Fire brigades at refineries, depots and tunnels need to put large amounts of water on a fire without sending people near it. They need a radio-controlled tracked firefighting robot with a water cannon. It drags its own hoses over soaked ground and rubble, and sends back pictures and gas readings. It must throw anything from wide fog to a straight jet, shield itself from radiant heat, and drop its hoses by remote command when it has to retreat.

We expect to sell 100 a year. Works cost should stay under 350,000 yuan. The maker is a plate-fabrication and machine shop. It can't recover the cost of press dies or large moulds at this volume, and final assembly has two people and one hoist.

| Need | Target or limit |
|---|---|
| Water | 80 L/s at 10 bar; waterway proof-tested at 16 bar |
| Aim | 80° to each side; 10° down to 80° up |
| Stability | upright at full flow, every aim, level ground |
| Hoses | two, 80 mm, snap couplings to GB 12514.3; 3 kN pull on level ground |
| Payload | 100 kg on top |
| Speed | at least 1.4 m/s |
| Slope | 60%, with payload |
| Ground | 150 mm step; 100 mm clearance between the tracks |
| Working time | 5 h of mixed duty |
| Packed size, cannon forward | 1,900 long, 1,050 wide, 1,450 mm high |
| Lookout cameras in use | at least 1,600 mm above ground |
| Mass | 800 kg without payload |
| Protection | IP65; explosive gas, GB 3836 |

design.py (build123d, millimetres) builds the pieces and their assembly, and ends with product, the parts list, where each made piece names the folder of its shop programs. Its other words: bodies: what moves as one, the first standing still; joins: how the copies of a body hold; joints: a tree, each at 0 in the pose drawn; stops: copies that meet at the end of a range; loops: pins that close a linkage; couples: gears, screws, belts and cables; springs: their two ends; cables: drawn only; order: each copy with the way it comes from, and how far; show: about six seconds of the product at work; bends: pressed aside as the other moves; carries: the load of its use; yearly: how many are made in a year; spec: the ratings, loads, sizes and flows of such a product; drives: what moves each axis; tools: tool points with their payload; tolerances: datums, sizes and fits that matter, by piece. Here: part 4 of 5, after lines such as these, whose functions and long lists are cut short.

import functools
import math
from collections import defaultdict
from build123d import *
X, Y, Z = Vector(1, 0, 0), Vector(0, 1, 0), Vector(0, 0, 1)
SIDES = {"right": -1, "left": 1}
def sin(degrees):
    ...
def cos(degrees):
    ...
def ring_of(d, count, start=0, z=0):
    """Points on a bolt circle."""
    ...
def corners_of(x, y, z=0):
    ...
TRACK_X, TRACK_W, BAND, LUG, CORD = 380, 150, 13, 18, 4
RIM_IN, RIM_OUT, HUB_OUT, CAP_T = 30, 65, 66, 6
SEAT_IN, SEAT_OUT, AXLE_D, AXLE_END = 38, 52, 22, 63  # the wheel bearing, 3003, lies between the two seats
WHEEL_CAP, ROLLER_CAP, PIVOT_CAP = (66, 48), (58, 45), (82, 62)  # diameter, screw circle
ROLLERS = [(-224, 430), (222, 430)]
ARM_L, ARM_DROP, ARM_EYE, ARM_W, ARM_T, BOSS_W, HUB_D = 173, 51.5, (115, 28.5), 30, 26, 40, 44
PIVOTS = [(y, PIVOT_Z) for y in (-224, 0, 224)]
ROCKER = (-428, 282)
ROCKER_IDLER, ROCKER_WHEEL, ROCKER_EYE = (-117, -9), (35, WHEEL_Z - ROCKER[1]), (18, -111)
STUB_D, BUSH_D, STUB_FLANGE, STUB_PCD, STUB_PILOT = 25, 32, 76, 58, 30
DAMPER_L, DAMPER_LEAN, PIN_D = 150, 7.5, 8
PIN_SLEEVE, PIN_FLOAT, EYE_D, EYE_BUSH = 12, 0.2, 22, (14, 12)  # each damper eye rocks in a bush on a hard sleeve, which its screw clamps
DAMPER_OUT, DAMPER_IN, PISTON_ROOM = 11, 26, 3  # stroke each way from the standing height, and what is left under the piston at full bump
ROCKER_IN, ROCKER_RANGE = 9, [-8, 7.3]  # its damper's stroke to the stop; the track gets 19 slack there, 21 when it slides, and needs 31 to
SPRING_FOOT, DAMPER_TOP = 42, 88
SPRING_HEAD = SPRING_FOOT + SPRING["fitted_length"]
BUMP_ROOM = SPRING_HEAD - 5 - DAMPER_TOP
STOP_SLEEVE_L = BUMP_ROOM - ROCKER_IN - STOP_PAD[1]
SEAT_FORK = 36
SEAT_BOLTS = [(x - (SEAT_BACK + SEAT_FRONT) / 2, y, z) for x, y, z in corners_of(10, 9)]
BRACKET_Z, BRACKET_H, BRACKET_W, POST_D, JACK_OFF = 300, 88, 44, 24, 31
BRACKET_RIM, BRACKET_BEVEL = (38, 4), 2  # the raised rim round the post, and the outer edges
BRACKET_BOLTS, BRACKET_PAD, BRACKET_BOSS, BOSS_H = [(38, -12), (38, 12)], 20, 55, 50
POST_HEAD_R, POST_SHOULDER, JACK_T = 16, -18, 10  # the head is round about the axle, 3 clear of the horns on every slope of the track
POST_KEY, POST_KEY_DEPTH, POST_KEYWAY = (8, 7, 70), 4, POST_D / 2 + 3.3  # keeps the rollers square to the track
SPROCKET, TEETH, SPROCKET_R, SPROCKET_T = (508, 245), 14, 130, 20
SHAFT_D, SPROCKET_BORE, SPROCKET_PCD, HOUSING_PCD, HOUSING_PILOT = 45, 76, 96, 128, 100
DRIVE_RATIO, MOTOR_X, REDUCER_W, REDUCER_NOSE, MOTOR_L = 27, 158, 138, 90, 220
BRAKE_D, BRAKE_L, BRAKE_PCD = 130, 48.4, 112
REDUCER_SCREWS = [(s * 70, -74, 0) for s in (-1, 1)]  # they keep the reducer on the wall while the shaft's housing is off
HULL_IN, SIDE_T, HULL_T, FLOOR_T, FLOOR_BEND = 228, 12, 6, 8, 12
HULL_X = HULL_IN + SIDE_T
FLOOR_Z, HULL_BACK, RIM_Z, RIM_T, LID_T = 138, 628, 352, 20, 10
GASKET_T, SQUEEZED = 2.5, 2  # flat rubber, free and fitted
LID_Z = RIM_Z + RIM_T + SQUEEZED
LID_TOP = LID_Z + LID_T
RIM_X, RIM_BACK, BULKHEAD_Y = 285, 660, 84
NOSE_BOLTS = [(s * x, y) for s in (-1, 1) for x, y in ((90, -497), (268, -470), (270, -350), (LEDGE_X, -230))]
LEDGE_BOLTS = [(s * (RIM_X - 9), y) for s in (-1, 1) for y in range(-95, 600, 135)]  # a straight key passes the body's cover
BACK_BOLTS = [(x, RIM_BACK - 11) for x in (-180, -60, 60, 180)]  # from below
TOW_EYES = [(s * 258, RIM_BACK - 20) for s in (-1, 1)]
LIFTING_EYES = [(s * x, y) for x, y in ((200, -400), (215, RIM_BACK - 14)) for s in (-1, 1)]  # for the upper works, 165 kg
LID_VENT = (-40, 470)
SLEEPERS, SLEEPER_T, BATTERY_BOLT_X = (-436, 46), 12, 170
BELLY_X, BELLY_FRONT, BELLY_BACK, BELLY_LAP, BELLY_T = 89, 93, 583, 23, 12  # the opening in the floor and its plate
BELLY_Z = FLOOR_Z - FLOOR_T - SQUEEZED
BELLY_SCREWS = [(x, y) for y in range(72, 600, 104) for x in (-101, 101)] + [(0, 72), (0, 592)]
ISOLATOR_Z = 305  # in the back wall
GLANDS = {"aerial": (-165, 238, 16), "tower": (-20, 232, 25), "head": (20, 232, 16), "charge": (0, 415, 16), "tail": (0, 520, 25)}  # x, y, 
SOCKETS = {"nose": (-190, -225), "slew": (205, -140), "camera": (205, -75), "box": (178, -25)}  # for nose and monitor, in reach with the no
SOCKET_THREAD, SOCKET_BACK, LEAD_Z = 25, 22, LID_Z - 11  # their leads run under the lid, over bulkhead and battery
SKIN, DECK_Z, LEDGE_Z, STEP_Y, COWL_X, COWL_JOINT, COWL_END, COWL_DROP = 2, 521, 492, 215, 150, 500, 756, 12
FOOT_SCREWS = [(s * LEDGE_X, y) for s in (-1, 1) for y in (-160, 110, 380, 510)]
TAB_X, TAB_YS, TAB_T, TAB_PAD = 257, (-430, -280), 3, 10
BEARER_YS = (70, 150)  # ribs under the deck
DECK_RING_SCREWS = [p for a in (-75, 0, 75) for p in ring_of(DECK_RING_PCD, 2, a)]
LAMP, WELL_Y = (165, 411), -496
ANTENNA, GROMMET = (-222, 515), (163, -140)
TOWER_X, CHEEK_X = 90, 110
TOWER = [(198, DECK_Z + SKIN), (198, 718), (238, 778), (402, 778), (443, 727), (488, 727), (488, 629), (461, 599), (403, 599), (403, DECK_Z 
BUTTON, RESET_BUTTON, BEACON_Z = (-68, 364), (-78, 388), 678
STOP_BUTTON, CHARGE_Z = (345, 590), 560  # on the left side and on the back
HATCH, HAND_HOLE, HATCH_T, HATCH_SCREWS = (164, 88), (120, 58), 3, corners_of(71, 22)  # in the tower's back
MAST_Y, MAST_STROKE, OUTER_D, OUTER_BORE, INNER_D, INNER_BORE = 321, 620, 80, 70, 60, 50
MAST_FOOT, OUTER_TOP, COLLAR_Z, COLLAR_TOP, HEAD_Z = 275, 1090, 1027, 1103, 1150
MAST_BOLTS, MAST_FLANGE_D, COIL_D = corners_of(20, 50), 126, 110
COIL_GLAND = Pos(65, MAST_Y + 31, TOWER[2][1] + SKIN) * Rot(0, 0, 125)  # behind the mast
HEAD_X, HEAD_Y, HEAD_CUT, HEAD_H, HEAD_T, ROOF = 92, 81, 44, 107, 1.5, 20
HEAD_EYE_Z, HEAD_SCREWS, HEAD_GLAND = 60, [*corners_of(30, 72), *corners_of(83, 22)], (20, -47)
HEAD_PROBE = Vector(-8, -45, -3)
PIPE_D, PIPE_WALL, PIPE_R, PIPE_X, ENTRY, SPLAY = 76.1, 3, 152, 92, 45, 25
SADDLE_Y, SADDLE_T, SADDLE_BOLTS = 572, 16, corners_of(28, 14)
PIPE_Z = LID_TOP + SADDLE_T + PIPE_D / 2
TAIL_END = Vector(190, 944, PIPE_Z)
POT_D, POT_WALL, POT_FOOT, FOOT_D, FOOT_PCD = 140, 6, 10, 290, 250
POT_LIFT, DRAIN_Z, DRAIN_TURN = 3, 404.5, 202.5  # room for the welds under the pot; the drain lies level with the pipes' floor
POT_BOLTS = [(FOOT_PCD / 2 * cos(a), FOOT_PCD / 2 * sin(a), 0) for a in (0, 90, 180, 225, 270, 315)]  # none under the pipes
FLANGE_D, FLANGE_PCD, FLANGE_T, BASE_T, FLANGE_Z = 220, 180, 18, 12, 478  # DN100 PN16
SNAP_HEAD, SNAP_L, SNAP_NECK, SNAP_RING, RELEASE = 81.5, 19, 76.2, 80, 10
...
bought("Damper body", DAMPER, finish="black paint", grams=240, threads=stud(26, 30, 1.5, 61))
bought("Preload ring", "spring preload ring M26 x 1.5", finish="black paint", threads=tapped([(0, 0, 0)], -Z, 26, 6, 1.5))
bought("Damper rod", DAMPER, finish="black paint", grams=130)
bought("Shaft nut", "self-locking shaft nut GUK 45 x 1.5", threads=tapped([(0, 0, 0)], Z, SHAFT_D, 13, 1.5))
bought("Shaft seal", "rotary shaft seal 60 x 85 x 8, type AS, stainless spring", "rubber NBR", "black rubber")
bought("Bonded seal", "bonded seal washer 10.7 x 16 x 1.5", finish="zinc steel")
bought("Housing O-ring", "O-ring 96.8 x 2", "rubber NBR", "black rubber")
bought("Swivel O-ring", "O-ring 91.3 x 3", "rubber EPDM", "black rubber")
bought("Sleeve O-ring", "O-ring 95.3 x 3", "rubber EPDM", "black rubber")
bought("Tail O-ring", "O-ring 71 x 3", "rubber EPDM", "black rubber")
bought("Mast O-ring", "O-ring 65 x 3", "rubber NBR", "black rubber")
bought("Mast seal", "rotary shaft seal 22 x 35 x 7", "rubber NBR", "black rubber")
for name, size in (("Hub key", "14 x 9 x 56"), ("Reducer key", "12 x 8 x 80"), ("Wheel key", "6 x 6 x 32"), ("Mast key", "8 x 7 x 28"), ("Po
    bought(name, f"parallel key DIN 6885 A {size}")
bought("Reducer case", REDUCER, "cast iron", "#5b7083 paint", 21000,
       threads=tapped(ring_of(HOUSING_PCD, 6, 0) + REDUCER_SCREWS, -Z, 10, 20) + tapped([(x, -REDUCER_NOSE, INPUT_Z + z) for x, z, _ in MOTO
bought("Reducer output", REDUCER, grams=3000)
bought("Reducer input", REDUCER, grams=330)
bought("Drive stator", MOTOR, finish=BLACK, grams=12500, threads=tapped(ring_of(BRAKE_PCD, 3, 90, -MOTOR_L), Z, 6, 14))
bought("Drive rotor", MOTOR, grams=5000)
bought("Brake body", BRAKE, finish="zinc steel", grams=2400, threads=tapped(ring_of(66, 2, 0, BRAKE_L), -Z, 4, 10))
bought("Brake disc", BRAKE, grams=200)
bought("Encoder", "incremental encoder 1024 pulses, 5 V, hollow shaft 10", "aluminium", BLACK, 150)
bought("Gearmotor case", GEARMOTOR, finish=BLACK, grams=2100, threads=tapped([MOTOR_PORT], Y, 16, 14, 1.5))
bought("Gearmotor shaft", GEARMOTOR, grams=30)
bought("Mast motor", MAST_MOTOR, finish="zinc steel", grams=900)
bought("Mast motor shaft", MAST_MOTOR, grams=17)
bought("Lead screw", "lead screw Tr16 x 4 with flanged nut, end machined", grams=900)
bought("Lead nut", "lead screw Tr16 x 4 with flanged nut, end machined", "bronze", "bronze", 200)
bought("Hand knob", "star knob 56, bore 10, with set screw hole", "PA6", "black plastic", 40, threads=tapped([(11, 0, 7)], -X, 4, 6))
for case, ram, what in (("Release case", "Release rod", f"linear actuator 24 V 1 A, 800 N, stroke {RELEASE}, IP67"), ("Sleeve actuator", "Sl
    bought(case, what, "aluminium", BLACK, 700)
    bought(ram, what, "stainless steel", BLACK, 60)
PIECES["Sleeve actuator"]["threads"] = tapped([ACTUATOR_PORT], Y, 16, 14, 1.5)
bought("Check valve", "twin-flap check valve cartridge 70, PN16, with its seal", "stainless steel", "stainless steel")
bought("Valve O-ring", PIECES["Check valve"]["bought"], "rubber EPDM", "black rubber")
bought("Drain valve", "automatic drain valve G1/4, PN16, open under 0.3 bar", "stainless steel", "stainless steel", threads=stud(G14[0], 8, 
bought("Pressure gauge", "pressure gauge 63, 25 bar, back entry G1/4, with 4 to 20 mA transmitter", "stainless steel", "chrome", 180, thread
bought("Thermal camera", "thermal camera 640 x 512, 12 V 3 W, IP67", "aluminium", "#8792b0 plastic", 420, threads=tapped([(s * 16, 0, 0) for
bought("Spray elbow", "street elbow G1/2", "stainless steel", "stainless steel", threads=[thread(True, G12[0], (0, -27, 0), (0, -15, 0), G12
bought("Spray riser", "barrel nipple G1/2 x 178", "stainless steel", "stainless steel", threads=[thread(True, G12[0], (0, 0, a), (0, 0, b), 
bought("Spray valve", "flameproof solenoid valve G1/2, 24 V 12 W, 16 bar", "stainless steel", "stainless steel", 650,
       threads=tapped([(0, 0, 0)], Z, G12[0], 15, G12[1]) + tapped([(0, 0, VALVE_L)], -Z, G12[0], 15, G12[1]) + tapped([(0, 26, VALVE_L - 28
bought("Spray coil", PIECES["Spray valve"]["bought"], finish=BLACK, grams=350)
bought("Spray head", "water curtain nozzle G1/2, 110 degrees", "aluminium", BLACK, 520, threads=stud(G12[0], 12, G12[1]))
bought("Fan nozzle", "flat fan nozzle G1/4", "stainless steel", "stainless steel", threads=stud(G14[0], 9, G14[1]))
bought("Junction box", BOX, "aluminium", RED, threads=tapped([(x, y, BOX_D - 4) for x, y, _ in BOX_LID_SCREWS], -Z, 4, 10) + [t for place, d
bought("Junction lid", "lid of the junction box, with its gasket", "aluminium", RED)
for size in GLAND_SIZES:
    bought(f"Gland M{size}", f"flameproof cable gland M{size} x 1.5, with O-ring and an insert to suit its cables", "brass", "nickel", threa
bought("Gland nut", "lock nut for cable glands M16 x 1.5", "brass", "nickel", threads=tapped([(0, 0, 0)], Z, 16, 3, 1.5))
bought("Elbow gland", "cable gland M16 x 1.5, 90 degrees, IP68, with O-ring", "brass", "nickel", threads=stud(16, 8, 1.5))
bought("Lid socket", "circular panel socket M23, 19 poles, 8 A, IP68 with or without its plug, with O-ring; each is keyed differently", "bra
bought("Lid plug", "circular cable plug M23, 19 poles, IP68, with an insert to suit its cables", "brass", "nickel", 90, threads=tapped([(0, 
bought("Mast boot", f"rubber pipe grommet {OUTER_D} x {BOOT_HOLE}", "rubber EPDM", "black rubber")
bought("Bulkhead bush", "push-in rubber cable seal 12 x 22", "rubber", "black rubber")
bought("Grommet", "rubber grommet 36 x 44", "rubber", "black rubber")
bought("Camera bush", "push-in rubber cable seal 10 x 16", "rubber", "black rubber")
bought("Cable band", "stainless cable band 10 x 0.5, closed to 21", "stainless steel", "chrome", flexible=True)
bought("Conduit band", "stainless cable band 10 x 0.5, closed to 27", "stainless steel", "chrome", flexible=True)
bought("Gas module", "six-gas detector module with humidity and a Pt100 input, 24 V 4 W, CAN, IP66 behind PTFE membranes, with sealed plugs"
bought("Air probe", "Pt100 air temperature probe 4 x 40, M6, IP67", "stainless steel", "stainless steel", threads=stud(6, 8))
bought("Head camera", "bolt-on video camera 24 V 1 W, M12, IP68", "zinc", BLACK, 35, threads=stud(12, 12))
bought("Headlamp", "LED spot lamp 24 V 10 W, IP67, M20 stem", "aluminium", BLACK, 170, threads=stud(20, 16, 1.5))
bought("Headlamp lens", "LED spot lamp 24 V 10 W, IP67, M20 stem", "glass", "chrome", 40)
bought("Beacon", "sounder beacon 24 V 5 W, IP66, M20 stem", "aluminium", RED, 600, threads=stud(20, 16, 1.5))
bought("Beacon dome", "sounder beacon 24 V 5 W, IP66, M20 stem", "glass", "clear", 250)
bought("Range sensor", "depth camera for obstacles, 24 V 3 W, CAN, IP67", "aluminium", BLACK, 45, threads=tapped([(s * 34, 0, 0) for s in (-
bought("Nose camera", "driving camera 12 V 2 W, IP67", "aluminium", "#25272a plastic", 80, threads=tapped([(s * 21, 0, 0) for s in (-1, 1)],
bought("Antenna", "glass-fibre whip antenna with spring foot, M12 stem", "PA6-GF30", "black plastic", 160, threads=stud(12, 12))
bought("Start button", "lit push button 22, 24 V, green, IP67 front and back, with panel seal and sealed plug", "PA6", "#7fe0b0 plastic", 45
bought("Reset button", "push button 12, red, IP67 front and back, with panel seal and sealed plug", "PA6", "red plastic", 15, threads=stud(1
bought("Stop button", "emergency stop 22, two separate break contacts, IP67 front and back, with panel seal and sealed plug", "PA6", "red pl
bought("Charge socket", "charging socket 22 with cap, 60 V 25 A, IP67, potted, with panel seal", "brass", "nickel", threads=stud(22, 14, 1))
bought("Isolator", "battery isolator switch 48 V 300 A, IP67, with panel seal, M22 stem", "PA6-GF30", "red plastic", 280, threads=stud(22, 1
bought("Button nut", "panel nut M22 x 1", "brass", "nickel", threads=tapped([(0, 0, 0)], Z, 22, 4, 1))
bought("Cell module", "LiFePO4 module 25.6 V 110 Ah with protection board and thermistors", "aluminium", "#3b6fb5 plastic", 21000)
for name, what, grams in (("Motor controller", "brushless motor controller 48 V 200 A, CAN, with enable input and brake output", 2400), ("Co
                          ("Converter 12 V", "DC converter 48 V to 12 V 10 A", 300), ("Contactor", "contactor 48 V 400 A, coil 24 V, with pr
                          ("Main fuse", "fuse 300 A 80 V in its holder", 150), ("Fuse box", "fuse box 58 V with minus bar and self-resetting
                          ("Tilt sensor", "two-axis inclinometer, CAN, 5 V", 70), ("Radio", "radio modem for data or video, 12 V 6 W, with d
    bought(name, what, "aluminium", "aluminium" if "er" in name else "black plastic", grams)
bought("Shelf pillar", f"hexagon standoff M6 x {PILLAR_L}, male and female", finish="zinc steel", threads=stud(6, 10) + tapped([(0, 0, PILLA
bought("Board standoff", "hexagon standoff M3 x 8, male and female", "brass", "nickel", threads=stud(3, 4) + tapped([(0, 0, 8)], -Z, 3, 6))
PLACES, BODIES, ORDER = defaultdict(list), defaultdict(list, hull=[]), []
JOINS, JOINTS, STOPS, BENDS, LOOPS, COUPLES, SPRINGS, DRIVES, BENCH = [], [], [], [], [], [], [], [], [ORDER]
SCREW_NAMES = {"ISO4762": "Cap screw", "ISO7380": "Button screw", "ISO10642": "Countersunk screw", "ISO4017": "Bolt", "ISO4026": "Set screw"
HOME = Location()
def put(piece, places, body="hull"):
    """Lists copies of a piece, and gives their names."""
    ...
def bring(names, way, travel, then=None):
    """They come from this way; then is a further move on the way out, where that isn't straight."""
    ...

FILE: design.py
def fit(piece, places, way=None, travel=60, body="hull", then=None):
    """Lists copies and brings them in, from their own z unless a way is given."""
    first = places[0] if isinstance(places, list) else places
    return bring(put(piece, places, body), along(first) if way is None else way, travel, then)


def begin():
    BENCH.append([])


def finish(name, way=None, travel=0, **how):
    """Brings in what was built aside since begin()."""
    steps = BENCH.pop()
    BENCH[-1] += [{"group": name, "steps": steps}, {"put": [f"@{name}"], **(how or {"from": list(Vector(way).normalized()), "travel": travel})}]


def screws(standard, d, length, place, points, way=Z, body="hull", more=0, then=None):
    """Every screw, and every nut with no insert, goes in with anaerobic compound, which locks it and seals its thread."""
    name = f"{SCREW_NAMES[standard]} M{d}x{length}"
    strong = d in (8, 10) and standard != "ISO4026"  # class 10.9 in zinc flake; the others are A2-70
    PIECES[name] = {"bought": f"{standard} M{d}x{length}", **({"material": "bolt steel 23MnB4", "finish": "zinc steel"} if strong else {"finish": "stainless steel"})}
    return fit(name, [place * at(p, way) for p in points], None, length + 2 + more, body, then)


def nut(size, place, body="hull", travel=25, then=None):
    name = {"ISO4032": "Nut", "ISO4035": "Thin nut", "ISO7040": "Lock nut"}[size.split()[0]] + " " + size.split()[1]
    PIECES[name] = {"bought": size, "finish": "stainless steel"}
    return fit(name, place, None, travel, body, then)


def bearing(kind, place, inner, outer, way, travel=40):
    return bring(put(f"{kind} bearing inner", place, inner) + put(f"{kind} bearing outer", place, outer), way, travel)


def join(how, first, *others):
    JOINS.extend([first[0], name, how] for other in others for name in other)


def o_ring(piece, place, body="hull"):
    BENCH[-1].append({"put": put(piece, place, body), "in_place": "opened"})
    return BENCH[-1][-1]["put"]


def joint(name, kind, on, point, axis, span=None, **more):
    JOINTS.append({"name": name, "type": kind, "on": on, "moves": name, "at": list(point), "axis": list(axis), **({"range": span} if span else {}), **more})


def fit_units(name, z):
    for x, y in UNITS[name][1]:
        fit(name, Pos(x, y, z), Z, 140)
        screws("ISO4762", 4, 8, Pos(x, y, z + 3), unit_screws(name))


def side_plane(x):
    return at((x, 0, 0), X, Y)


def end_plane(y):
    return at((0, y, 0), -Y, X)


# The hull is welded, then painted; stubs, seats and housings are bedded on it in flange sealant
floor = fit("Hull floor", HOME)
sides = [fit("Hull side", side_plane(x), X * s) for s, x in ((-1, -HULL_X), (1, HULL_IN))]
bow = fit("Bow", HOME, -Y)
bow_plate = fit("Bow plate", HOME, Z, 80)
bulkhead = fit("Bulkhead", end_plane(BULKHEAD_Y + HULL_T), Z, 230)
sleepers = fit("Sleeper", [Pos(0, y, FLOOR_Z) for y in SLEEPERS], Z, 230)
rim = fit("Hull rim", Pos(0, 0, RIM_Z))
join("weld", floor, *sides, bulkhead, sleepers, bow)
join("weld", bow, *sides, bow_plate)
join("weld", rim, *sides, floor, bow, bow_plate)
join("weld", bulkhead, *sides)
for side, s in zip(sides, (-1, 1)):
    join("weld", side, fit("Bracket pad", [at((s * HULL_X, y, BRACKET_Z), X * s, Y * s) for y, _ in ROLLERS]))


def wheel_pair(name, carrier, point, wheel, cap, size):
    """Two wheels on the axle that is pressed into their carrier."""
    turning = []
    for s, which in ((-1, "a"), (1, "b")):
        place, body = at(point, X * s, Y), f"{name} {which}"
        joint(body, "hinge", carrier, spot(place, 0, 0, 45), X)
        turning += fit(wheel, place, None, 45, body)
        bearing("Wheel", place * Pos(0, 0, SEAT_IN), carrier, body, X * s)
        nut("ISO4035 M16x1.5", place * Pos(0, 0, SEAT_OUT), carrier)
        fit(cap, place * Pos(0, 0, HUB_OUT), None, 20, body)
        screws("ISO10642", 4, 12, place, ring_of(size[1], 4, 45, HUB_OUT + CAP_T - 0.2), body=body)
    return {f"{name} {which}": copy for which, copy in zip("ab", turning)}


def damper_pin(point, out, sleeve, fork, length, body):
    reach = (fork + PIN_FLOAT) / 2
    fit(sleeve, at(point - out * reach, out), None, fork + 5, body)
    screws("ISO7380", PIN_D, length, HOME, [point + out * reach], out, body)
    fit("Washer M8", at(point - out * reach, -out), None, 16, body)
    nut("ISO7040 M8", at(point - out * (reach + 1.6), -out), body, 16)

for side, s in SIDES.items():
    out, wheels = X * s, {}
    for (y, z), way in zip(SEATS, SEAT_WAYS):
        place = at((s * HULL_X, y, z), out, Y * way)
        fit("Spring seat", place)
        screws("ISO4762", 10, 30, place * Pos(0, 0, -SIDE_T), SEAT_BOLTS, -Z, more=30, then=Z * 150)
    for k, (y, z) in enumerate(ROLLERS, 1):
        place = Plane((s * HULL_X, y, BRACKET_Z), out, out.cross(Z)).location
        fit("Roller bracket", place, out)
        screws("ISO4762", 8, 50, place, [(BRACKET_BOSS, v, u) for v, u in BRACKET_BOLTS], X, then=Y * 80)
        screws("ISO4762", 8, 55, place, [(MID, z + POST_SHOULDER - JACK_T - 55 - BRACKET_Z, -JACK_OFF)], -Y)
        nut("ISO4035 M8", place * at((MID, BRACKET_H - BRACKET_RIM[1], -JACK_OFF), Y))
        middle = Vector(s * TRACK_X, y, z)
        begin()
        keyed = at(middle, Z, out.cross(Z))
        post = fit("Roller post", keyed)
        fit("Post key", keyed * at((POST_D / 2 - POST_KEY_DEPTH, 0, POST_KEY_Z), X, Z), None, 20)
        join("press", post, fit("Jack lug", keyed * Pos(0, 0, POST_SHOULDER), -Z, 140), fit("Axle", at(middle, out, Y), out, 90))
        wheels |= wheel_pair(f"{side} roller {k}", "hull", middle, "Top roller", "Roller cap", ROLLER_CAP)
        finish(f"{side} roller unit {k}", Z, 120)
        under = at((s * TRACK_X, y, BRACKET_Z), -Z)
        begin()
        screws("ISO4017", 12, 90, under, [(0, 0, 19)])
        nut("ISO4032 M12", under * at((0, 0, NUTS["ISO4032 M12"][2] + 3), -Z), travel=85)
        fit("Large washer", under, Z, 85)
        finish(f"{side} roller bolt {k}", -Z, 75)
    for y, z in [ROCKER, *PIVOTS]:
        place = at((s * HULL_X, y, z), out, Y)
        fit("Pivot stub", place)
        screws("ISO4762", 8, 20, place, ring_of(STUB_PCD, 4, 45, 12))

    # Drive: motor, brake and encoder on the reducer, then the output shaft from outside
    wall = at((s * HULL_X, *SPROCKET), out, Z * -s)
    case = wall * Pos(0, 0, -SIDE_T)
    motor = at((s * MOTOR_X, SPROCKET[0] - REDUCER_NOSE, SPROCKET[1]), Y, -X)
    back = motor * at((0, 0, -MOTOR_L), -Z, -X)
    wheel, rotor = f"{side} sprocket", f"{side} rotor"
    joint(wheel, "hinge", "hull", (s * TRACK_X, *SPROCKET), X)
    joint(rotor, "hinge", "hull", motor.position, Y)
    begin()
    gears = bring(put("Reducer case", case) + put("Reducer output", case, wheel) + put("Reducer input", motor, rotor), Z, 0)
    windings = bring(put("Drive stator", motor) + put("Drive rotor", motor, rotor), -Y, 50)
    screws("ISO4762", 8, 25, motor, [(x, y, -12) for x, y, _ in MOTOR_BOLTS], -Z)
    bring(put("Brake body", back) + put("Brake disc", back, rotor), -Y, 70)
    screws("ISO4762", 6, 60, back, ring_of(BRAKE_PCD, 3, 90, BRAKE_L))
    fit("Encoder", back * Pos(0, 0, BRAKE_L), None, 30)
    screws("ISO4762", 4, 10, back, ring_of(66, 2, 0, BRAKE_L + 3))
    finish(f"{side} geared motor", path=[list(out * -20), [0, 0, 250]])
    fit("Bonded seal", [wall * Pos(p) for p in REDUCER_SCREWS], None, 20)
    screws("ISO4762", 10, 30, wall * Pos(0, 0, 1.5), REDUCER_SCREWS)
    begin()
    housing = fit("Shaft housing", wall)
    o_ring("Housing O-ring", wall * Pos(0, 0, -4.25))
    outer, inner = wall * Pos(0, 0, CUPS[1]), wall * at((0, 0, CUPS[0]), -Z)
    tapers = [bring(put("Taper cup", place) + put("Taper cone", place, wheel), along(place), 50) for place in (outer, inner)]
    join("press", housing, *(pair[:1] for pair in tapers), *(fit("Shaft seal", wall * Pos(0, 0, z), None, 30) for z in SHAFT_SEALS))
    shaft = fit("Output shaft", wall, None, 250, wheel)
    join("press", shaft, *(pair[1:] for pair in tapers), fit("Seal sleeve", wall * Pos(0, 0, CUPS[1] + CONE_W), None, 110, wheel))
    fit("Shaft nut", wall * at((0, 0, CUPS[0] - CONE_W), -Z), None, 150, wheel)
    fit("Reducer key", wall * at((15, 0, -80), X, Z), None, 20, wheel)
    fit("Hub key", wall * at((SHAFT_D / 2 - 5.5, 0, (HUB_START + HUB_END) / 2), X, Z), None, 20, wheel)
    finish(f"{side} shaft unit", out, 150)
    fit("Bonded seal", [wall * Pos(p) for p in ring_of(HOUSING_PCD, 6, 0, 14)], None, 20)
    screws("ISO4762", 10, 40, wall, ring_of(HOUSING_PCD, 6, 0, 15.5))
    begin()
    fit("Sprocket hub", wall, body=wheel)
    sprocket = fit("Sprocket", wall * Pos(0, 0, MID), None, 60, wheel)
    screws("ISO4762", 8, 25, wall, ring_of(SPROCKET_PCD, 7, 0, MID - SPROCKET_T / 2 - 12), -Z, wheel)
    finish(f"{side} sprocket unit", out, 120)
    fit("Shaft cap", wall * Pos(0, 0, HUB_END), None, 20, wheel)
    screws("ISO4762", 10, 25, wall, [(0, 0, HUB_END + CAP_FLOOR)], body=wheel, more=10)
    fit("Cap plug", wall * Pos(0, 0, HUB_END + CAP_H), None, 20, wheel)
    COUPLES.append({"follows": rotor, "drive": wheel, "ratio": DRIVE_RATIO * s, "between": [gears[2], gears[1]], "unit": True})
    DRIVES.append({"joint": wheel, "by": windings, "rated": 325, "peak": 600, "speed": 667, "brake": True})

    # Rocker and swing arms, each with its wheels and its damper
    for k, (pivot, eye, seat) in enumerate(zip([ROCKER, *PIVOTS], EYES, SEATS)):
        arm, middle = f"{side} arm {k}" if k else f"{side} rocker", Vector(s * TRACK_X, *pivot)
        place = at(middle, X, (0, cos(ARM_DROP), -sin(ARM_DROP)) if k else Y)
        joint(arm, "hinge", "hull", middle, X, [-6, 14] if k else ROCKER_RANGE)
        begin()
        link_copy = fit("Swing arm" if k else "Rocker", place, body=arm)
        for way in (X, -X):
            join("press", link_copy, fit("Pivot bush", at(middle + way * BOSS_W / 2, way), None, 25, arm))
        hubs = [(f"{side} wheel {k}", (ARM_L, 0), "Road wheel")] if k else [(f"{side} wheel 0", ROCKER_WHEEL, "Road wheel"), (f"{side} idler", ROCKER_IDLER, "Idler")]
        join("press", link_copy, fit("Axle", [at(spot(place, *hub), X, Y) for _, hub, _ in hubs], X, 90, arm))
        finish(f"{arm} unit", out, 170)
        face = place * at((0, 0, s * BOSS_W / 2), Z * s)
        fit("Pivot circlip", face * Pos(0, 0, 3.65), None, 10)
        fit("Pivot cap", face, None, 20, arm)
        screws("ISO10642", 4, 20, face, ring_of(PIVOT_CAP[1], 4, 45, 10.8), body=arm)
        low, high = Vector(s * TRACK_X, *eye), Vector(s * TRACK_X, *seat)
        damper, top, bottom = at(low, high - low, X), f"{arm} damper top", f"{arm} damper"
        joint(top, "hinge", "hull", high, X)
        joint(bottom, "slide", top, low, (high - low).normalized(), [-DAMPER_OUT, DAMPER_IN if k else ROCKER_IN])
        LOOPS.append({"between": [bottom, arm], "at": list(low), "axis": list(X)})
        begin()
        under_seat = damper * Pos(0, 0, DAMPER_TOP + BUMP_ROOM)
        bumper = put("Bump stop", under_seat, top) if k else put("Rocker stop", under_seat * Pos(0, 0, -STOP_SLEEVE_L), top) + put("Stop sleeve", under_seat * Pos(0, 0, -STOP_SLEEVE_L), top)
        bushes = [name for end, body in ((low, bottom), (high, top)) for name in put("Eye bush", at(end - X * EYE_BUSH[1] / 2, X), body)]
        strut = bring(put("Damper body", damper, bottom) + put("Damper rod", damper, top) + bumper + bushes, Z, 0)
        if k:
            BENDS.append(bumper + strut[:1])
        else:
            STOPS.append({"joint": arm, "at": ROCKER_RANGE[1], "between": strut[:1] + bumper[:1]})
        coil = fit("Coil spring" if k else "Rocker spring", damper * Pos(0, 0, SPRING_FOOT), low - high, 150)
        fit("Preload ring", damper * Pos(0, 0, SPRING_FOOT), low - high, 70, bottom)
        swung = {"turn": {"at": list(high), "axis": list(X), "angle": 15}, "path": [list(Z * -25), list(out * 120)]}
        finish(f"{arm} strut", **({"path": [list(Y * 24), list(out * 120)]} if k else swung))
        SPRINGS.append({"copy": coil[0], "from": [bottom, list(spot(damper, 0, 0, SPRING_FOOT))], "to": [top, list(spot(damper, 0, 0, SPRING_HEAD))]})
        damper_pin(high, out, "Seat sleeve", SEAT_FORK, 50, "hull")
        if k:
            damper_pin(low, out, "Arm sleeve", ARM_T, 40, arm)
        for name, hub, piece in hubs:
            wheels |= wheel_pair(name, arm, spot(place, *hub), piece, "Hub cap", WHEEL_CAP)
    track = put("Track", Pos(s * TRACK_X, 0, 0))
    # The endless belt is laid on with the rollers down and the unpinned rocker swung back 20 degrees, which gives it 60 of slack
    ORDER.append({"put": track, "in_place": "wound"})
    damper_pin(Vector(s * TRACK_X, *EYES[0]), out, "Arm sleeve", ARM_T, 40, f"{side} rocker")
    COUPLES += [{"follows": name, "drive": wheel, "between": [copy, sprocket[0]], "belt": track[0]} for name, copy in wheels.items()]

# Battery and power electrics; their leads are laid and bolted from above while the hull is open
join("press", bulkhead, fit("Bulkhead bush", [at((s * CABLE_WAY[0], BULKHEAD_Y, CABLE_WAY[1]), -Y) for s in (-1, 1)], None, 15))
battery = Pos(0, BATTERY_Y, FLOOR_Z + SLEEPER_T)
in_battery = battery * Pos(0, 0, BATTERY_PLATE)
battery_joint = in_battery * Pos(0, 0, BATTERY_H + JOINT_Z)
begin()
base = fit("Battery base", battery)
walls = [fit("Battery wall", in_battery * Rot(0, 0, turn)) for turn in (0, 180)]
frame = fit("Battery frame", in_battery * Pos(0, 0, BATTERY_H))
join("weld", base, *walls)
join("weld", frame, *walls)
join("weld", *walls)
for s in (-1, 1):
    fit("Cell module", in_battery * Pos(s * MODULE_X, 0, 0), Z, 190)
    screws("ISO4762", 6, 12, in_battery, [(s * MODULE_X + x, y, 6) for x, y, _ in MODULE_SCREWS])
    fit("Gland M20", [in_battery * at((k * BATTERY_GLAND[0], s * (BATTERY_L / 2 - 1), BATTERY_GLAND[1]), Y * s) for k in (-1, 1)], None, 12)
fit("Battery lid", battery_joint)
screws("ISO4762", 8, 25, battery_joint, [(x, y, BATTERY_LID_T) for x, y in BATTERY_SCREWS])
finish("battery", Z, 240)
screws("ISO4762", 8, 25, in_battery, BATTERY_FEET)
isolator = at((0, HULL_BACK, ISOLATOR_Z), Y, X)
fit("Isolator", isolator, -Y, 80, then=Z * 150)
fit("Button nut", isolator * Pos(0, 0, FLOOR_T), None, 50)
begin()
fit("Belly plate", Pos(0, 0, BELLY_Z))
fit("Belly gasket", Pos(0, 0, BELLY_Z))
for name in UNITS:
    if name != "Radio":
        fit_units(name, BELLY_Z)
finish("electrics", -Z, 200)
screws("ISO10642", 6, 20, HOME, [(x, y, BELLY_Z - BELLY_T + 0.2) for x, y in BELLY_SCREWS], -Z)
fit("Lid gasket", Pos(0, 0, RIM_Z + RIM_T))

# The upper works are built and wired on the lid, and are hoisted on and off the hull by its four eyes, with the nose off
begin()
fit("Lid", Pos(0, 0, LID_Z))
for x, y, d in GLANDS.values():
    fit(f"Gland M{d}", Pos(x, y, LID_TOP), Z, 20)
fit("Vent", Pos(*LID_VENT, LID_TOP), Z, 20)
fit("Lid socket", [Pos(x, y, LID_TOP) for x, y in SOCKETS.values()], Z, 30)
fit("Lifting eye", [Pos(x, y, LID_TOP) for x, y in LIFTING_EYES], Z, 20)
fit("Shelf pillar", [at((x, y, LID_Z), -Z) for x, y in PILLARS], None, 20)
begin()
fit("Shelf", Pos(0, 0, SHELF_TOP - SHELF_T))
fit_units("Radio", SHELF_TOP)
board = Pos(0, BOARD_Y, SHELF_TOP + 8)
fit("Board standoff", [board * Pos(x, y, -8) for x, y, _ in BOARD_HOLES], Z, 60)
fit("Control board", board, Z, 60)
screws("ISO4762", 3, 6, board * Pos(0, 0, 1.6), BOARD_HOLES)
finish("controls", -Z, 60)
screws("ISO4762", 6, 12, HOME, [(x, y, SHELF_TOP - SHELF_T) for x, y in PILLARS], -Z)

# Mast
mast = Pos(0, MAST_Y, 0)
joint("mast", "slide", "hull", (0, MAST_Y, HEAD_Z), Z, [0, MAST_STROKE])
joint("mast screw", "hinge", "hull", (0, MAST_Y, MAST_FOOT), Z)
fit("Mast gasket", mast * Pos(0, 0, LID_TOP))
begin()
outer = fit("Outer tube", mast)
join("weld", outer, fit("Mast flange", mast * Pos(0, 0, LID_TOP + SQUEEZED), -Z, 140))
begin()
foot = fit("Mast foot", mast)
begin()
lead = put("Lead screw", mast, "mast screw")
bring(lead, Z, 0)
rings = bearing("Mast", mast * Pos(0, 0, MAST_FOOT + 10), "mast screw", "hull", -Z, 30)
fit("Mast circlip", mast * Pos(0, 0, MAST_FOOT + 9), -Z, 20, "mast screw")
finish("mast spindle", Z, 50)
join("press", foot, rings[1:])
fit("Foot circlip", mast * Pos(0, 0, MAST_FOOT + 20), Z, 30)
join("press", foot, fit("Mast seal", mast * at((0, 0, LIP_SEAL_Z + 7), -Z), Z, 720))
o_ring("Mast O-ring", mast * Pos(0, 0, FOOT_SEAL_Z + 2))
under = mast * at((0, 0, MAST_FOOT - 14), -Z)
turning = bring(put("Mast motor", under) + put("Mast motor shaft", under, "mast screw"), -Z, 30)
screws("ISO4762", 4, 12, under, ring_of(66, 4, 45, 5))
begin()
piston = fit("Mast piston", mast, body="mast")
lead = lead + fit("Lead nut", mast * Pos(0, 0, PISTON_Z + 6), -Z, 50, "mast")
screws("ISO4762", 4, 20, mast, ring_of(38, 4, 45, PISTON_Z + 6), -Z, "mast")
fit("Inner tube", mast, Z, 60, "mast")
for p, way in radial(OUTER_BORE - 1, PISTON_PINS, PISTON_PIN_Z):
    screws("ISO4026", 6, 10, mast, [p], -way, "mast")
finish("mast slider", Z, 720)
finish("mast drive", -Z, 900)
for p, way in radial(OUTER_D - 0.6, FOOT_PINS, FOOT_PIN_Z):
    screws("ISO10642", 5, 12, mast, [p], -way)
begin()
guide = fit("Mast guide", mast)
fit("Mast key", mast * at((INNER_D / 2 - 2.3, 0, KEY_Z), X, Z), None, 20)
finish("mast top guide", Z, 120)
fit("Mast wiper", mast * Pos(0, 0, OUTER_TOP + 4), Z, 60)
fit("Mast collar", mast, Z, 120)
for p, way in radial(88, COLLAR_PINS, COLLAR_PIN_Z):
    screws("ISO7380", 5, 12, mast, [p], -way)
finish("mast column", Z, 260)
screws("ISO4762", 6, 20, mast, [(x, y, LID_TOP + SQUEEZED + 8) for x, y, _ in MAST_BOLTS])
COUPLES.append({"follows": "mast screw", "drive": "mast", "ratio": -90, "between": lead, "unit": True})
STOPS += [{"joint": "mast", "at": height, "between": piston + other} for height, other in ((0, foot), (MAST_STROKE, guide))]
DRIVES.append({"joint": "mast", "by": turning, "rated": 450, "peak": 850, "speed": 20})  # the screw locks itself, and passes on 38%

# Manifold and inlets; the pipes are welded into the pot while it is open and bare, then its bottom and foot from below, and the flange from inside its bore
INLETS = {side: at((s * TAIL_END.X, TAIL_END.Y, PIPE_Z), (s * INLET_WAY.X, INLET_WAY.Y, 0), (cos(SPLAY), -s * sin(SPLAY), 0)) for side, s in SIDES.items()}
begin()
in_pot = Pos(POT + Z * POT_LIFT) * Rot(0, 0, ENTRY)
pot = fit("Manifold pot", in_pot)
for side, s in SIDES.items():
    pipe = fit("Feed pipe", Pos(0, 0, PIPE_Z) * Rot(0, 90 - 90 * s, 0), (s * sin(ENTRY), cos(ENTRY), 0), 40)
    join("weld", pipe, pot, fit("Inlet socket", INLETS[side], -along(INLETS[side]), 30))
join("weld", pot, fit("Manifold bottom", in_pot, -Z), fit("Manifold foot", Pos(POT), -Z))
join("weld", fit("Pipe saddle", Pos(0, SADDLE_Y, LID_TOP), -Z), ["Feed pipe-1", "Feed pipe-2"])
join("weld", pot, fit("Manifold flange", Pos(POT.X, POT.Y, FLANGE_Z)))
fit("Drain valve", in_pot * DRAIN, None, 15)
finish("manifold", Z, 800)
screws("ISO4017", 10, 20, Pos(POT + Z * POT_FOOT), POT_BOLTS)
screws("ISO4017", 8, 25, Pos(0, SADDLE_Y, LID_TOP + SADDLE_T), SADDLE_BOLTS)
for k, (side, inlet) in enumerate(INLETS.items(), 1):
    body, ring, back = f"{side} release", f"{side} ring", -along(inlet)
    joint(body, "slide", "hull", spot(inlet, 0, RAM_Y, COLLAR_END + RELEASE), back, [0, RELEASE])
    joint(ring, "slide", "hull", inlet.position, -back, [0, RELEASE], holds_by="hand")
    cartridge = bring(put("Check valve", inlet * Pos(0, 0, CHECK_AT)) + put("Valve O-ring", inlet * Pos(0, 0, CHECK_AT + CHECK_L / 2)), back, 110)
    join("press", [f"Inlet socket-{k}"], cartridge[1:])  # its seal's grip keeps it from turning
    fit("Valve circlip", inlet * Pos(0, 0, CHECK_AT - 2.55), back, 70)
    o_ring("Tail O-ring", inlet * Pos(0, 0, TAIL_SEAL + 2))
    fit("Release collar", inlet, back, 60, ring)
    fit("Hose tail", inlet, back, 110)
    ram = bring(put("Release case", inlet) + put("Release rod", inlet, body), -Z, 20)
    screws("ISO4762", 5, 12, inlet * Pos(0, -6, 0), RAM_SCREWS, -Y)
    DRIVES.append({"joint": body, "by": ram, "rated": 800, "peak": 1000, "speed": 5})

# The body's cover is welded and painted, fitted with its buttons, and lowered over the mast
begin()
deck = fit("Deck", HOME)
cowl = fit("Pipe cowl", HOME)
tail = fit("Tail cowl", HOME)
join("weld", deck, cowl, fit("Deck bearer", [end_plane(y) for y in BEARER_YS], -Z))
join("weld", tail, cowl, fit("Cowl end", end_plane(COWL_END + SKIN), Y))
for side, s in SIDES.items():
    hand, out = side.capitalize(), X * s
    ledge = fit(f"{hand} ledge", HOME, out)
    step = fit("Step plate", end_plane(STEP_Y) if s > 0 else at((0, STEP_Y - SKIN, 0), Y, -X), -Z, 160)
    wall = fit(f"{hand} side skirt", HOME, out)
    blister = fit(f"{hand} blister", HOME)
    nose = FACETS["blister nose"]
    up = normal(nose) * math.copysign(1, normal(nose).Z)
    turned = Plane(flip(nose[0] + up * SKIN), flip(nose[1] - nose[0]), flip(-up)).location * Plane(nose[0], nose[1] - nose[0], up).location.inverse()
    gusset = fit("Blister nose", HOME if s > 0 else turned, Z)
    out_back = X.cross(TAIL_UP) * -1
    end = fit("Tail plate", at(TAIL[0] + out_back * (SKIN / 2 + 0.05), out_back * -s, out), Y)
    join("weld", wall, blister, ledge, end)
    join("weld", deck, blister, gusset, step)
    join("weld", ledge, cowl, end)
hood = fit("Tower hood", HOME)
tower_back = fit("Tower back", HOME, Y)
join("weld", hood, deck, tower_back)
join("weld", tower_back, cowl, fit("Hatch frame", TOWER_HATCH * Pos(0, 0, -SKIN - 5), -Y, 40, then=X * 200))
for side, s in SIDES.items():
    plate = fit("Stop side" if s > 0 else "Tower side", side_plane(s * (TOWER_X + SKIN / 2) - SKIN / 2), X * s)
    join("weld", plate, hood, tower_back, cowl, fit(f"{side.capitalize()} tower cheek", HOME, Vector(s, -0.2, 0.4), 120))
join("press", deck, fit("Clinch nut", [at((SLEW.X + x, SLEW.Y + y, DECK_Z), -Z) for x, y, _ in DECK_RING_SCREWS], None, 20))
fit("Elbow gland", COIL_GLAND, None, 20)
fit("Gland nut", COIL_GLAND * at((0, 0, -SKIN), -Z), None, 50, then=Z * -400)
PANEL = {"Start button": Pos(*BUTTON, TOWER[2][1] + SKIN), "Stop button": at((TOWER_X + SKIN, *STOP_BUTTON), X), "Charge socket": at((0, TOWER[-1][0] + SKIN, CHARGE_Z), Y)}
for name, place in PANEL.items():
    fit(name, place, None, 50)
    fit("Button nut", place * at((0, 0, -SKIN), -Z), None, 50, then=Z * -400)
fit("Reset button", Pos(*RESET_BUTTON, TOWER[2][1] + SKIN), None, 30)
nut("ISO4035 M12", at((*RESET_BUTTON, TOWER[2][1]), -Z), travel=30, then=Z * -400)
fit("Antenna", Pos(*ANTENNA, LEDGE_Z + SKIN), Z, 20)
nut("ISO4035 M12", at((*ANTENNA, LEDGE_Z), -Z))
o_ring("Grommet", Pos(*GROMMET, DECK_Z + SKIN))  # squeezed into its hole
finish("body cover", Z, 850)
screws("ISO4017", 6, 10, HOME, [(x, y, LID_TOP + SKIN) for x, y in FOOT_SCREWS])
o_ring("Mast boot", mast * Pos(0, 0, TOWER[2][1] + SKIN))
begin()
fit("Tower hatch", TOWER_HATCH)
beacon = TOWER_HATCH * Pos(0, 0, HATCH_T)
bring(put("Beacon", beacon) + put("Beacon dome", beacon), Y, 30)
nut("ISO4035 M20x1.5", TOWER_HATCH * at((0, 0, 0), -Z))
finish("beacon", Y, 80)
screws("ISO7380", 5, 10, beacon, HATCH_SCREWS)

# Sensor head; its neck is bedded on the tube in sealant
head = Pos(0, MAST_Y, HEAD_Z)
begin()
fit("Head neck", mast, body="mast")
fit("Head floor", head, body="mast")
screws("ISO7380", 5, 8, head, ring_of(48, 4, 45), body="mast")
fit("Vent", head * at((0, 0, -3), -Z), None, 50, "mast")
fit("Vent nut", head, None, 20, "mast")
fit("Gland M16", head * at((*HEAD_GLAND, -3), -Z), None, 20, "mast")
fit("Gland nut", head * Pos(*HEAD_GLAND, 0), None, 20, "mast")
fit("Air probe", head * at(HEAD_PROBE, -Z), None, 50, "mast")
fit("Gas module", head, body="mast")
screws("ISO4762", 4, 10, head * Pos(0, 0, -3), GAS_SCREWS, -Z, "mast")
begin()
ring = fit("Head ring", head, body="mast")
halves = [fit("Head shell", head * Rot(0, 0, turn), Vector(0.3, -1, 0) * cos(turn), 60, "mast") for turn in (0, 180)]
roof = fit("Head roof", head * Pos(0, 0, HEAD_H), body="mast")
join("weld", ring, *halves)
join("weld", roof, *halves)
join("weld", *halves)
for place in (head * Rot(0, 0, turn) * eye for turn in (0, 180) for eye in head_eyes()):
    fit("Head camera", place, None, 20, "mast")
    nut("ISO4035 M12", place * at((0, 0, -HEAD_T), -Z), "mast", 40, Z * -100)
finish("head cover", Z, 90)
screws("ISO4762", 4, 8, head * Pos(0, 0, -3), HEAD_SCREWS, -Z, "mast")
finish("head", Z, 50)
for p, way in radial(71, NECK_PINS, NECK_PIN_Z):
    screws("ISO4026", 6, 10, mast, [p], -way, "mast")

def swivel(name, place, inner, span):
    """A swivel's housing rides on the slewing body; its spigot and worm wheel belong to the inner body."""
    up, worm_body = along(place), f"{name} worm"
    begin()
    spigot = fit("Swivel spigot", place, body=inner)
    for z in (FOOT_SEAL, NOSE_SEAL):
        o_ring("Swivel O-ring", place * Pos(0, 0, z + 2), inner)
    finish(f"{name} spigot", up, 40)
    screws("ISO4762", 6, 20, place, ring_of(COLLAR_PCD, 8, 22.5, -8), body=inner)
    housing = fit("Swivel housing", place, up, 110, "slew")
    bearing("Swivel", place * Pos(0, 0, RACES[0]), inner, "slew", up, 110)
    fit("Wheel key", place * at((SPIGOT_D / 2 - 3.5, 0, (RACES[0] + RACE_W + RACES[1]) / 2), X, Z), body=inner)
    BENCH[-1][-1] = {"put": BENCH[-1][-1]["put"], "path": [list(along(place, X) * 5), list(up * 90)]}
    begin()
    wheel, lugs = fit("Worm wheel", place, body=inner), []
    for p, way in radial(GEAR_HUB, STOP_LUGS[name], STOP_Z):
        lugs += screws("ISO4762", 5, 6, place, [p], -way, inner)
    finish(f"{name} wheel", up, 100)
    bearing("Swivel", place * Pos(0, 0, RACES[1]), inner, "slew", up, 60)
    fit("Swivel circlip", place * Pos(0, 0, CLIP_Z), up, 40, inner)
    for p, way in radial(2 * PAD_R, GREASED_PADS, GREASE_Z):
        screws("ISO4026", 8, 12, place, [p], -way, "slew")
    (p, way), = radial(2 * (STOP_R + 20), [STOP_AT], STOP_Z)
    dog = fit("Stop screw", place * at(p, -way), None, 25, "slew")  # the worm is greased through its hole
    STOPS.extend({"joint": name, "at": end, "between": [lug, *dog]} for end, lug in zip(span, lugs))
    axis = place * at(WORM, X, Y)
    way = along(axis)
    joint(worm_body, "hinge", "slew", axis.position, way)
    worm = fit("Worm", axis, way, 140, worm_body)
    BENCH[-1][-1].update({"lead": WORM_LEAD, "at": list(axis.position)})
    for s in (-1, 1):
        join("press", worm, bearing("Worm", axis * at((0, 0, s * WORM_SEAT), Z * s), worm_body, "slew", way * s, 60)[:1])
    cover = axis * Pos(0, 0, CASE_L)
    fit("Worm cover", cover, None, 50, "slew")
    screws("ISO4762", 5, 12, cover, corners_of(CASE_SCREWS, CASE_SCREWS, 6), body="slew")
    fit("Hand knob", cover * Pos(0, 0, 12), None, 30, worm_body)
    screws("ISO4026", 4, 6, cover, [(11, 0, 19)], X, worm_body)
    COUPLES.append({"follows": worm_body, "drive": name, "ratio": WHEEL_TEETH * (-1 if inner == "hull" else 1), "between": worm + wheel})
    return housing


def swivel_motor(name, place):
    can = place * at(WORM - X * CASE_L, -X, Z)
    turning = bring(put("Gearmotor case", can, "slew") + put("Gearmotor shaft", place * at(WORM - X * CASE_L, -X, Y), f"{name} worm"), along(can), 20)
    screws("ISO4762", 5, 16, can, corners_of(CASE_SCREWS, CASE_SCREWS, 10), body="slew")
    fit("Gland M16", can * at(MOTOR_PORT, -Y), None, 12, "slew")
    DRIVES.append({"joint": name, "by": turning, "rated": 90, "peak": 100, "speed": 12})  # the worm locks itself, and passes on 44%
    return can * at(MOTOR_PORT, -Y)


def pin_swivel(place, housing, casting):
    """Housing and casting are reamed together before the bearings go in, and marked as a pair; the worst dowel takes 6.4 kN from pressure and recoil, 80 N/mm2 on the casting."""
    for p, way in radial(RACE_D + 2 * (DOWEL_L - DOWEL_IN + 0.5), PADS, PIN_Z):
        join("press", fit("Swivel dowel", place * at(p, -way), None, DOWEL_L + 4, "slew"), housing, casting)


# The monitor is built and tried on the bench, and bolted on through the deck
joint("slew", "hinge", "hull", SLEW, Z, SLEW_RANGE)
joint("elevation", "hinge", "slew", ELEVATION, -X, ELEVATION_RANGE)
joint("sleeve", "slide", "elevation", spot(NOZZLE, 0, 0, SLEEVE_AT), JET, [0, SLEEVE_STROKE])
fit("Flange gasket", Pos(POT.X, POT.Y, FLANGE_Z + FLANGE_T))
begin()
fit("Monitor base", Pos(POT.X, POT.Y, BASE_Z))
slew_housing = swivel("slew", Pos(SLEW), "hull", SLEW_RANGE)
slew_port = swivel_motor("slew", Pos(SLEW))
begin()
elbow, bend = fit("Slew elbow", at(SLEW, -Y, X), body="slew"), fit("Return bend", RETURN, -X, 40, "slew")
join("weld", elbow, bend)
fit("Boss cap", RETURN * at(BOSS, -X), None, 20, "slew")
screws("ISO10642", 4, 10, RETURN * at(BOSS, -X), ring_of(38, 4, 45, 3.8), body="slew")
begin()
fit("Outlet elbow", OUTLET, body="elevation")
elevation_housing = swivel("elevation", ELEVATION_SWIVEL, "elevation", ELEVATION_RANGE)
finish("elevating elbow", X, 40)
pin_swivel(ELEVATION_SWIVEL, elevation_housing, bend)
elevation_port = swivel_motor("elevation", ELEVATION_SWIVEL)
finish("waterway", Z, 60)
pin_swivel(Pos(SLEW), slew_housing, elbow)
fit("Pressure gauge", OUTLET * Pos(GAUGE[0], -GAUGE[1], GAUGE_TOP), None, 20, "elevation")
fit("Nozzle coupling", NOZZLE, None, 50, "elevation")
fit("Swivel circlip", NOZZLE * Pos(0, 0, NECK_RING), None, 50, "elevation")
fit("Nozzle gasket", NOZZLE * Pos(0, 0, NECK_END), None, 40, "elevation")
begin()
join("press", fit("Nozzle body", NOZZLE, body="elevation"), fit("Nozzle dowel", NOZZLE * Pos(0, CLOCK_R, BODY_AT - CLOCK_IN), -JET, 20, "elevation"))
finish("nozzle", JET, 40)
for z in BARREL_SEALS:
    o_ring("Sleeve O-ring", NOZZLE * Pos(0, 0, z + 2), "elevation")
fit("Baffle", NOZZLE, None, 100, "elevation")
sleeve = fit("Pattern sleeve", NOZZLE, None, 190, "sleeve")
ram = bring(put("Sleeve actuator", NOZZLE * ACTUATOR, "elevation") + put("Sleeve rod", NOZZLE * ACTUATOR, "sleeve"), along(NOZZLE * ACTUATOR, X), 20)
join("press", sleeve, fit("Sleeve lug", NOZZLE * at((-56, 0, LUG_Z), -X, Z), None, 30, "sleeve"))
screws("ISO4762", 5, 16, NOZZLE * ACTUATOR * Pos(8, 0, 0), ACTUATOR_SCREWS, X, "elevation", more=70)
sleeve_port = NOZZLE * ACTUATOR * at(ACTUATOR_PORT, -Y)
fit("Gland M16", sleeve_port, None, 12, "elevation")
DRIVES.append({"joint": "sleeve", "by": ram, "rated": 800, "peak": 1000, "speed": 15})
camera = NOZZLE * Pos(0, CAMERA_UP, CAMERA_AT)
begin()
case = fit("Camera case", camera, body="elevation")
join("weld", fit("Camera front", camera * Pos(0, 0, CAMERA_L - 3), body="elevation"), case, fit("Camera hood", camera * Pos(0, 0, CAMERA_L), body="elevation"))
join("press", case, fit("Camera bush", camera * at(CAMERA_LEAD, -Y), None, 20, "elevation"))
begin()
fit("Camera back", camera, body="elevation")
fit("Thermal camera", camera * Pos(CAMERA_EYE), body="elevation")
screws("ISO7380", 4, 10, camera * Pos(CAMERA_EYE), [(s * 16, 0, -3) for s in (-1, 1)], -Z, "elevation")
finish("camera core", -JET, 170)
screws("ISO7380", 4, 10, camera * Pos(0, 0, -3), CAMERA_SCREWS, -Z, "elevation")
fit("Camera bracket", camera, along(camera, -Y), 20, "elevation")
screws("ISO7380", 5, 10, camera * Pos(0, -3, 0), CAMERA_FEET, -Y, "elevation")
finish("camera", along(camera, Y), 60)
screws("ISO7380", 6, 12, OUTLET * Pos(-3, 0, 0), PAD_SCREWS, -X, "elevation")
fit("Spray elbow", Pos(SPRAY), Y, 20, "slew")
box = at((0, BOX_Y, BOX_Z), Y, -X)
begin()
join("weld", fit("Box strap", box * Pos(0, 0, -STRAP_T), body="slew"), fit("Riser stay", Pos(SPRAY.X, SPRAY.Y, BOX_Z + STRAP_R - STRAP_T - 4), body="slew"))
finish("strap", Y, 70)
screws("ISO4762", 6, 16, Pos(SLEW + Y * STRAP_T), STRAP_SCREWS, Y, "slew")
fit("Spray riser", Pos(SPRAY + Z * 16), Z, 100, "slew")
valve = Pos(SPRAY.X, SPRAY.Y, SPRAY_VALVE_Z)
bring(put("Spray valve", valve, "slew") + put("Spray coil", valve * at((48, 0, 42), X), "slew"), Z, 30)
fit("Spray head", valve * Pos(0, 0, VALVE_L), Z, 30, "slew")
fit("Fan nozzle", valve * at((0, 26, VALVE_L - 28), Y), None, 20, "slew")
fit("Junction box", box, None, 30, "slew")
screws("ISO4762", 6, 10, box * Pos(0, 0, 4), BOX_SCREWS, body="slew", more=60)
for place, d in BOX_PORTS:
    fit(f"Gland M{d}", box * place, None, 20, "slew")
fit("Junction lid", box * Pos(0, 0, BOX_D - 4), None, 20, "slew")
screws("ISO4762", 4, 12, box * Pos(0, 0, BOX_D), BOX_LID_SCREWS, body="slew")
finish("monitor", Z, 150)
for p, way in radial(FLANGE_PCD, [22.5 + 45 * k for k in range(8)], BASE_T):
    bolt = screws("ISO4017", 16, 30, Pos(POT.X, POT.Y, BASE_Z), [p])
    out = Vector(abs(way.X), -way.Y, 0) if way.Y > 0.9 else -way  # clear of the elevation motor
    BENCH[-1][-1] = {"put": bolt, "path": [list(Z * 30.5), list(out * 14), list(Z * 15), list(out * 50), *([list(Z * 20)] if out.Y > 0.9 else [])]}
on_deck = Pos(SLEW.X, SLEW.Y, DECK_Z + SKIN)
for turn in (0, 180):
    fit("Deck ring", on_deck * Rot(0, 0, turn), Z, 14, then=X * 90 * cos(turn))
    screws("ISO7380", 4, 8, on_deck * Rot(0, 0, turn) * Pos(0, 0, SKIN), [p for p in DECK_RING_SCREWS if p[0] > 0], more=8, then=X * 200 * cos(turn))
fit("Lid plug", [Pos(x, y, LID_TOP) for name, (x, y) in SOCKETS.items() if name != "nose"], Z, 14, then=Z * 45)

finish("upper works", Z, 260)
screws("ISO4017", 8, 20, HOME, [(x, y, LID_TOP) for x, y in NOSE_BOLTS])
screws("ISO4017", 8, 35, HOME, [(x, y, RIM_Z) for x, y in BACK_BOLTS], -Z)
for s in SIDES.values():
    screws("ISO4762", 8, 25, HOME, [(x, y, LID_TOP + SKIN) for x, y in LEDGE_BOLTS if s * x > 0], then=(s * 15, 0, 130))
fit("Tow eye", [Pos(x, y, LID_TOP) for x, y in TOW_EYES], Z, 30)  # 5 kN on them drags it out with its brakes shut

# The nose, with its lamps and sensors, comes off by four screws and one plug
fit("Lid plug", Pos(*SOCKETS["nose"], LID_TOP), Z, 14, then=Z * 45)
fit("Tab pad", [Pos(x, y, LID_TOP) for x, y in TABS], Z, 20)
begin()
bonnet = fit("Bonnet", HOME)
wings, skirts = {}, {}
for side, s in SIDES.items():
    hand, out = side.capitalize(), X * s
    wings[side] = fit(f"{hand} wing", HOME, out + Z * 0.3)
    skirts[side] = fit(f"{hand} front skirt", HOME, out)
    join("weld", wings[side], bonnet, skirts[side])
    join("weld", skirts[side], fit("Cover tab", [at((x, y, LID_TOP + TAB_PAD + TAB_T / 2), Z * s, out) for x, y in TABS if s * x > 0], out))
mask = fit("Nose mask", HOME, -Y)
join("weld", mask, bonnet, *wings.values(), *skirts.values(), fit("Sensor bezel", SENSOR))
for side, s in SIDES.items():
    join("weld", skirts[side], fit(f"{side.capitalize()} lamp well", HOME, (-s, 2, 0), 90, then=Z * -150))
for s in (-1, 1):
    lamp = at((s * LAMP[0], WELL_Y - SKIN, LAMP[1]), -Y)
    bring(put("Headlamp", lamp) + put("Headlamp lens", lamp), -Y, 60)
    nut("ISO4035 M20x1.5", lamp * at((0, 0, -SKIN), -Z))
for name, place, x in (("Range sensor", SENSOR, 34), ("Nose camera", NOSE_CAMERA, 21)):
    fit(name, place, None, 40)
    screws("ISO4762", 4, 6, place, [(s * x, 0, -SKIN) for s in (-1, 1)], -Z)
finish("nose", path=[list(Y * -6), list(Z * 20), list(Y * -450)])
screws("ISO4017", 6, 20, HOME, [(x, y, LID_TOP + TAB_PAD + TAB_T) for x, y in TABS])


# ---------------------------------------------------------------- Cables
CABLES = []
DOWN, UP = (0, 0, -1), (0, 0, 1)


def cable(d, *route, finish="black rubber"):
    """A cable through points, or (point, direction). A body's name says what the points after it move with."""
    body, stops = "hull", []
    for item in route:
        if isinstance(item, str):
            body = item
        else:
            point, way = item if len(tuple(item)) == 2 else (item, None)
            stops.append([body, Vector(point), way and Vector(way)])
    for k, stop in enumerate(stops):
        near = [s[1] for s in stops[max(k - 1, 0):k + 2]]
        stop[2] = stop[2] or sum(((b - a).normalized() for a, b in zip(near, near[1:])), Vector())
    CABLES.append({"d": d, "finish": finish, "through": [[body, list(point), list(way.normalized())] for body, point, way in stops]})


def out_of(gland, depth=8, aside=(0, 0)):
    return [(spot(gland, *aside, z), along(gland)) for z in (-depth, 27)]


def into(gland, depth=8, aside=(0, 0)):
    return [(point, -way) for point, way in out_of(gland, depth, aside)[::-1]]


def on_lid(name):
    return Pos(*GLANDS[name][:2], LID_TOP)


def out_of_plug(name, aside=(0, 0)):
    return out_of(Pos(*SOCKETS[name], LID_TOP + 30), -8, aside)


def to_socket(name, way=-Y, aside=0):
    return Vector(*SOCKETS[name], LEAD_Z) - way * (SOCKET_BACK / 2) + X * aside, way


def plug(name, aside=0):
    return spot(board, PLUGS[name][0] + aside, PLUGS[name][1], 12)


def terminal(unit, copy, side, above=0):
    (w, _, high), places, _ = UNITS[unit]
    return Vector(places[copy][0] + side * w / 4, places[copy][1], (SHELF_TOP if unit == "Radio" else BELLY_Z) + high + 9 + above)


def battery_gland(x, y):
    return in_battery * at((x * BATTERY_GLAND[0], y * (BATTERY_L / 2 - 1), BATTERY_GLAND[1]), Y * y)


# 48 V, 50 mm2: the link between the modules; plus through fuse and contactor to both controllers, minus through the isolator
poles = [spot(in_battery, s * (2 * MODULE_X - BATTERY_GLAND[0]), -189, BATTERY_GLAND[1]) + Y * -7 for s in (-1, 1)]
cable(12, (poles[0], UP), (poles[0] + (50, 0, 50), X), (poles[1] + (-50, 0, 50), X), (poles[1], DOWN), finish="red rubber")
cable(12, *out_of(battery_gland(1, 1), 30), (terminal("Main fuse", 0, 1, 6), Y), finish="red rubber")
cable(12, terminal("Main fuse", 0, -1, 6), terminal("Contactor", 0, 1, 6), finish="red rubber")
PLUS_Z = terminal("Motor controller", 0, -1, 6).Z
cable(12, terminal("Contactor", 0, -1, 6), (-56, 290, 220), (-60, 350, 243), ((-60, 400, PLUS_Z), Y), (terminal("Motor controller", 0, -1, 6), Y), (-42, 530, PLUS_Z), (0, 548, PLUS_Z), (42, 530, PLUS_Z), (terminal("Motor controller", 1, 1, 6), -Y), finish="red rubber")
cable(12, *out_of(battery_gland(-1, 1), 30), (-28, 100, 222), (8, 145, 198), (50, 180, 196), ((63, 220, 196), Y), ((63, 272, 200), Y), (66, 335, 232), (72, 400, 266), (66, 470, 292), (32, 525, 304), (spot(isolator, 14, 0, -60), Y))
cable(12, (spot(isolator, -14, 0, -60), -Y), (-6, 520, 292), (terminal("Motor controller", 1, -1, 6), (0.6, -0.6, -0.6)))
cable(12, terminal("Motor controller", 1, -1, 6), terminal("Motor controller", 0, 1, 6))
# Track drives: three phases of 25 mm2, brake and encoder
for s in SIDES.values():
    for k in range(3):
        cable(10, ((s * (MOTOR_X - 30), 327 - 14 * k, 315), X * -s), (s * (96 - 12 * k), 345 - 7 * k, 314), (s * (68 - 15 * k), 388 - 5 * k, 305), (s * (48 - 14 * k), 428 - 2 * k, 281), ((s * (44 - 13 * k), 446, PLUS_Z - 15), DOWN), finish="orange rubber")
    cable(5, ((s * (MOTOR_X - 45), 178, 198), (-s, 0.4, -1)), (s * 100, 204, 184), ((s * 90, 250, 182), Y), (s * 84, 340, 182), ((s * 66, 393, 182), Y))
    cable(5, ((s * (MOTOR_X - 20), 135, 225), (-s, 0, -1)), (s * 102, 140, 203), (s * 87, 185, 202), ((s * 87, 260, 202), Y), (s * 82, 340, 202), ((s * 66, 393, 202), Y))
cable(5, ((-20, 393, 160), -Y), (-14, 378, 160), (0, 372, 160), (14, 378, 160), ((20, 393, 160), Y))
cable(5, ((-58, 393, 146), -Y), ((-58, 345, 142), -Y))
# The fuse box takes plus from the main fuse, in the same 50 mm2, and minus from a controller; its two-core leads go to the converters and the charging socket
cable(12, terminal("Main fuse", 0, -1, 6), (30, 280, 213), (46, 311, 195), (terminal("Fuse box", 0, -1), DOWN), finish="red rubber")
cable(6, ((66, 393, 166), -Y), (terminal("Fuse box", 0, 1, 3), -Y))
cable(8, ((63, 299, 143), -Y), ((63, 250, 146), -Y), (61, 212, 162), (45, 180, 175), terminal("Converter 12 V", 0, -1, 4), (0, 146, 178), terminal("Converter 24 V", 0, 1, 3), finish="red rubber")
# Seven leads cross from the hull to the upper works. Each has a loop that lets these rise 150, where a hand pulls its plug:
# charging, 24 V, 12 V, the contactor's coil, CAN and enable to the controllers, and each module's protection board
cable(9, ((52, 345, 146), (-0.3, 1, 0.5)), (36, 371, 180), (8, 377, 235), (-6, 382, 300), (-55, 396, 346), (-125, 425, 350), (-140, 485, 348), (-85, 505, 338), (-36, 470, 325), (-6, 428, 333), *out_of(on_lid("charge")),
      (16, 404, 462), (40, 380, 502), (44, 362, 534), (26, 367, 558), ((0, TOWER[-1][0] - 20, CHARGE_Z), (-1, 0.6, 0)))
cable(8, terminal("Converter 24 V", 0, -1, 4), (-52, 112, 198), (-64, 72, 205), (-112, 56, 208), (-145, 54, 255), (-115, 56, 305), (-68, 68, 320), (-57, 98, 312), (plug("supply"), DOWN), finish="red rubber")
cable(5, terminal("Converter 12 V", 0, 1, 3), (54, 112, 196), (66, 72, 206), (113, 57, 209), (146, 55, 256), (112, 57, 300), (68, 72, 306), (70, 110, 296), (74, 165, 297), (62, 210, 305), terminal("Radio", 1, 1, 3), terminal("Radio", 0, 1, 3), finish="yellow rubber")
cable(4, (plug("contactor"), UP), (-66, 206, 318), (-72, 244, 346), (-120, 262, 352), (-175, 295, 346), (-172, 372, 330), (-120, 385, 310), (-86, 350, 262), (-78, 290, 226), (-76, 252, 200), ((-62, 236, 190), (1, -0.5, -0.3)))
cable(5, (plug("drives"), UP), (53, 205, 322), (68, 243, 345), (121, 263, 352), (176, 296, 346), (173, 373, 331), (124, 386, 312), (90, 366, 268), (79, 368, 232), ((70, 393, 222), Y))
for s in (-1, 1):
    x, z = s * CABLE_WAY[0], CABLE_WAY[1]
    cable(6, *out_of(battery_gland(s, -1), 30), (s * 55, -464, 242), (s * 100, -470, 245), (s * 180, -458, 252), ((x, -400, z), Y), ((x, BULKHEAD_Y + 4, z), Y), (s * 208, 108, 228), (s * 176, 104, 176), (s * 122, 103, 186), (s * 103, 101, 250),
          *([(88, 98, 312), (30, 96, 326), (-22, 104, 316)] if s > 0 else [(-96, 100, 300), (-72, 100, 326), (-46, 104, 316)]), (plug("battery", 3 * s), DOWN))
# The radios share the antenna
cable(4, (plug("radio"), UP), (-48, 206, 310), terminal("Radio", 0, -1, 2))
cable(5, ((5, 238, SHELF_TOP + 17), -X), ((-5, 238, SHELF_TOP + 17), -X))
cable(5, ((-61, 238, SHELF_TOP + 17), -X), (-110, 238, 310), (-155, 238, 345), *out_of(on_lid("aerial")), (-175, 270, 442), (-205, 400, 445), (-220, 490, 448), ((*ANTENNA, LEDGE_Z - 10), UP))
# Nose: lamps, range sensor and camera share one plug; their loop lets the nose come 300 forward, where a hand unscrews it
cable(8, (plug("nose"), UP), (-45, 120, 330), (-120, 128, 345), (-168, 112, 361), ((-186, 70, LEAD_Z), -Y), to_socket("nose", aside=4))
cable(5, terminal("Radio", 0, -1, 2), (-80, 205, 322), (-160, 165, 352), ((-195, 105, LEAD_Z), -Y), to_socket("nose", aside=-5))
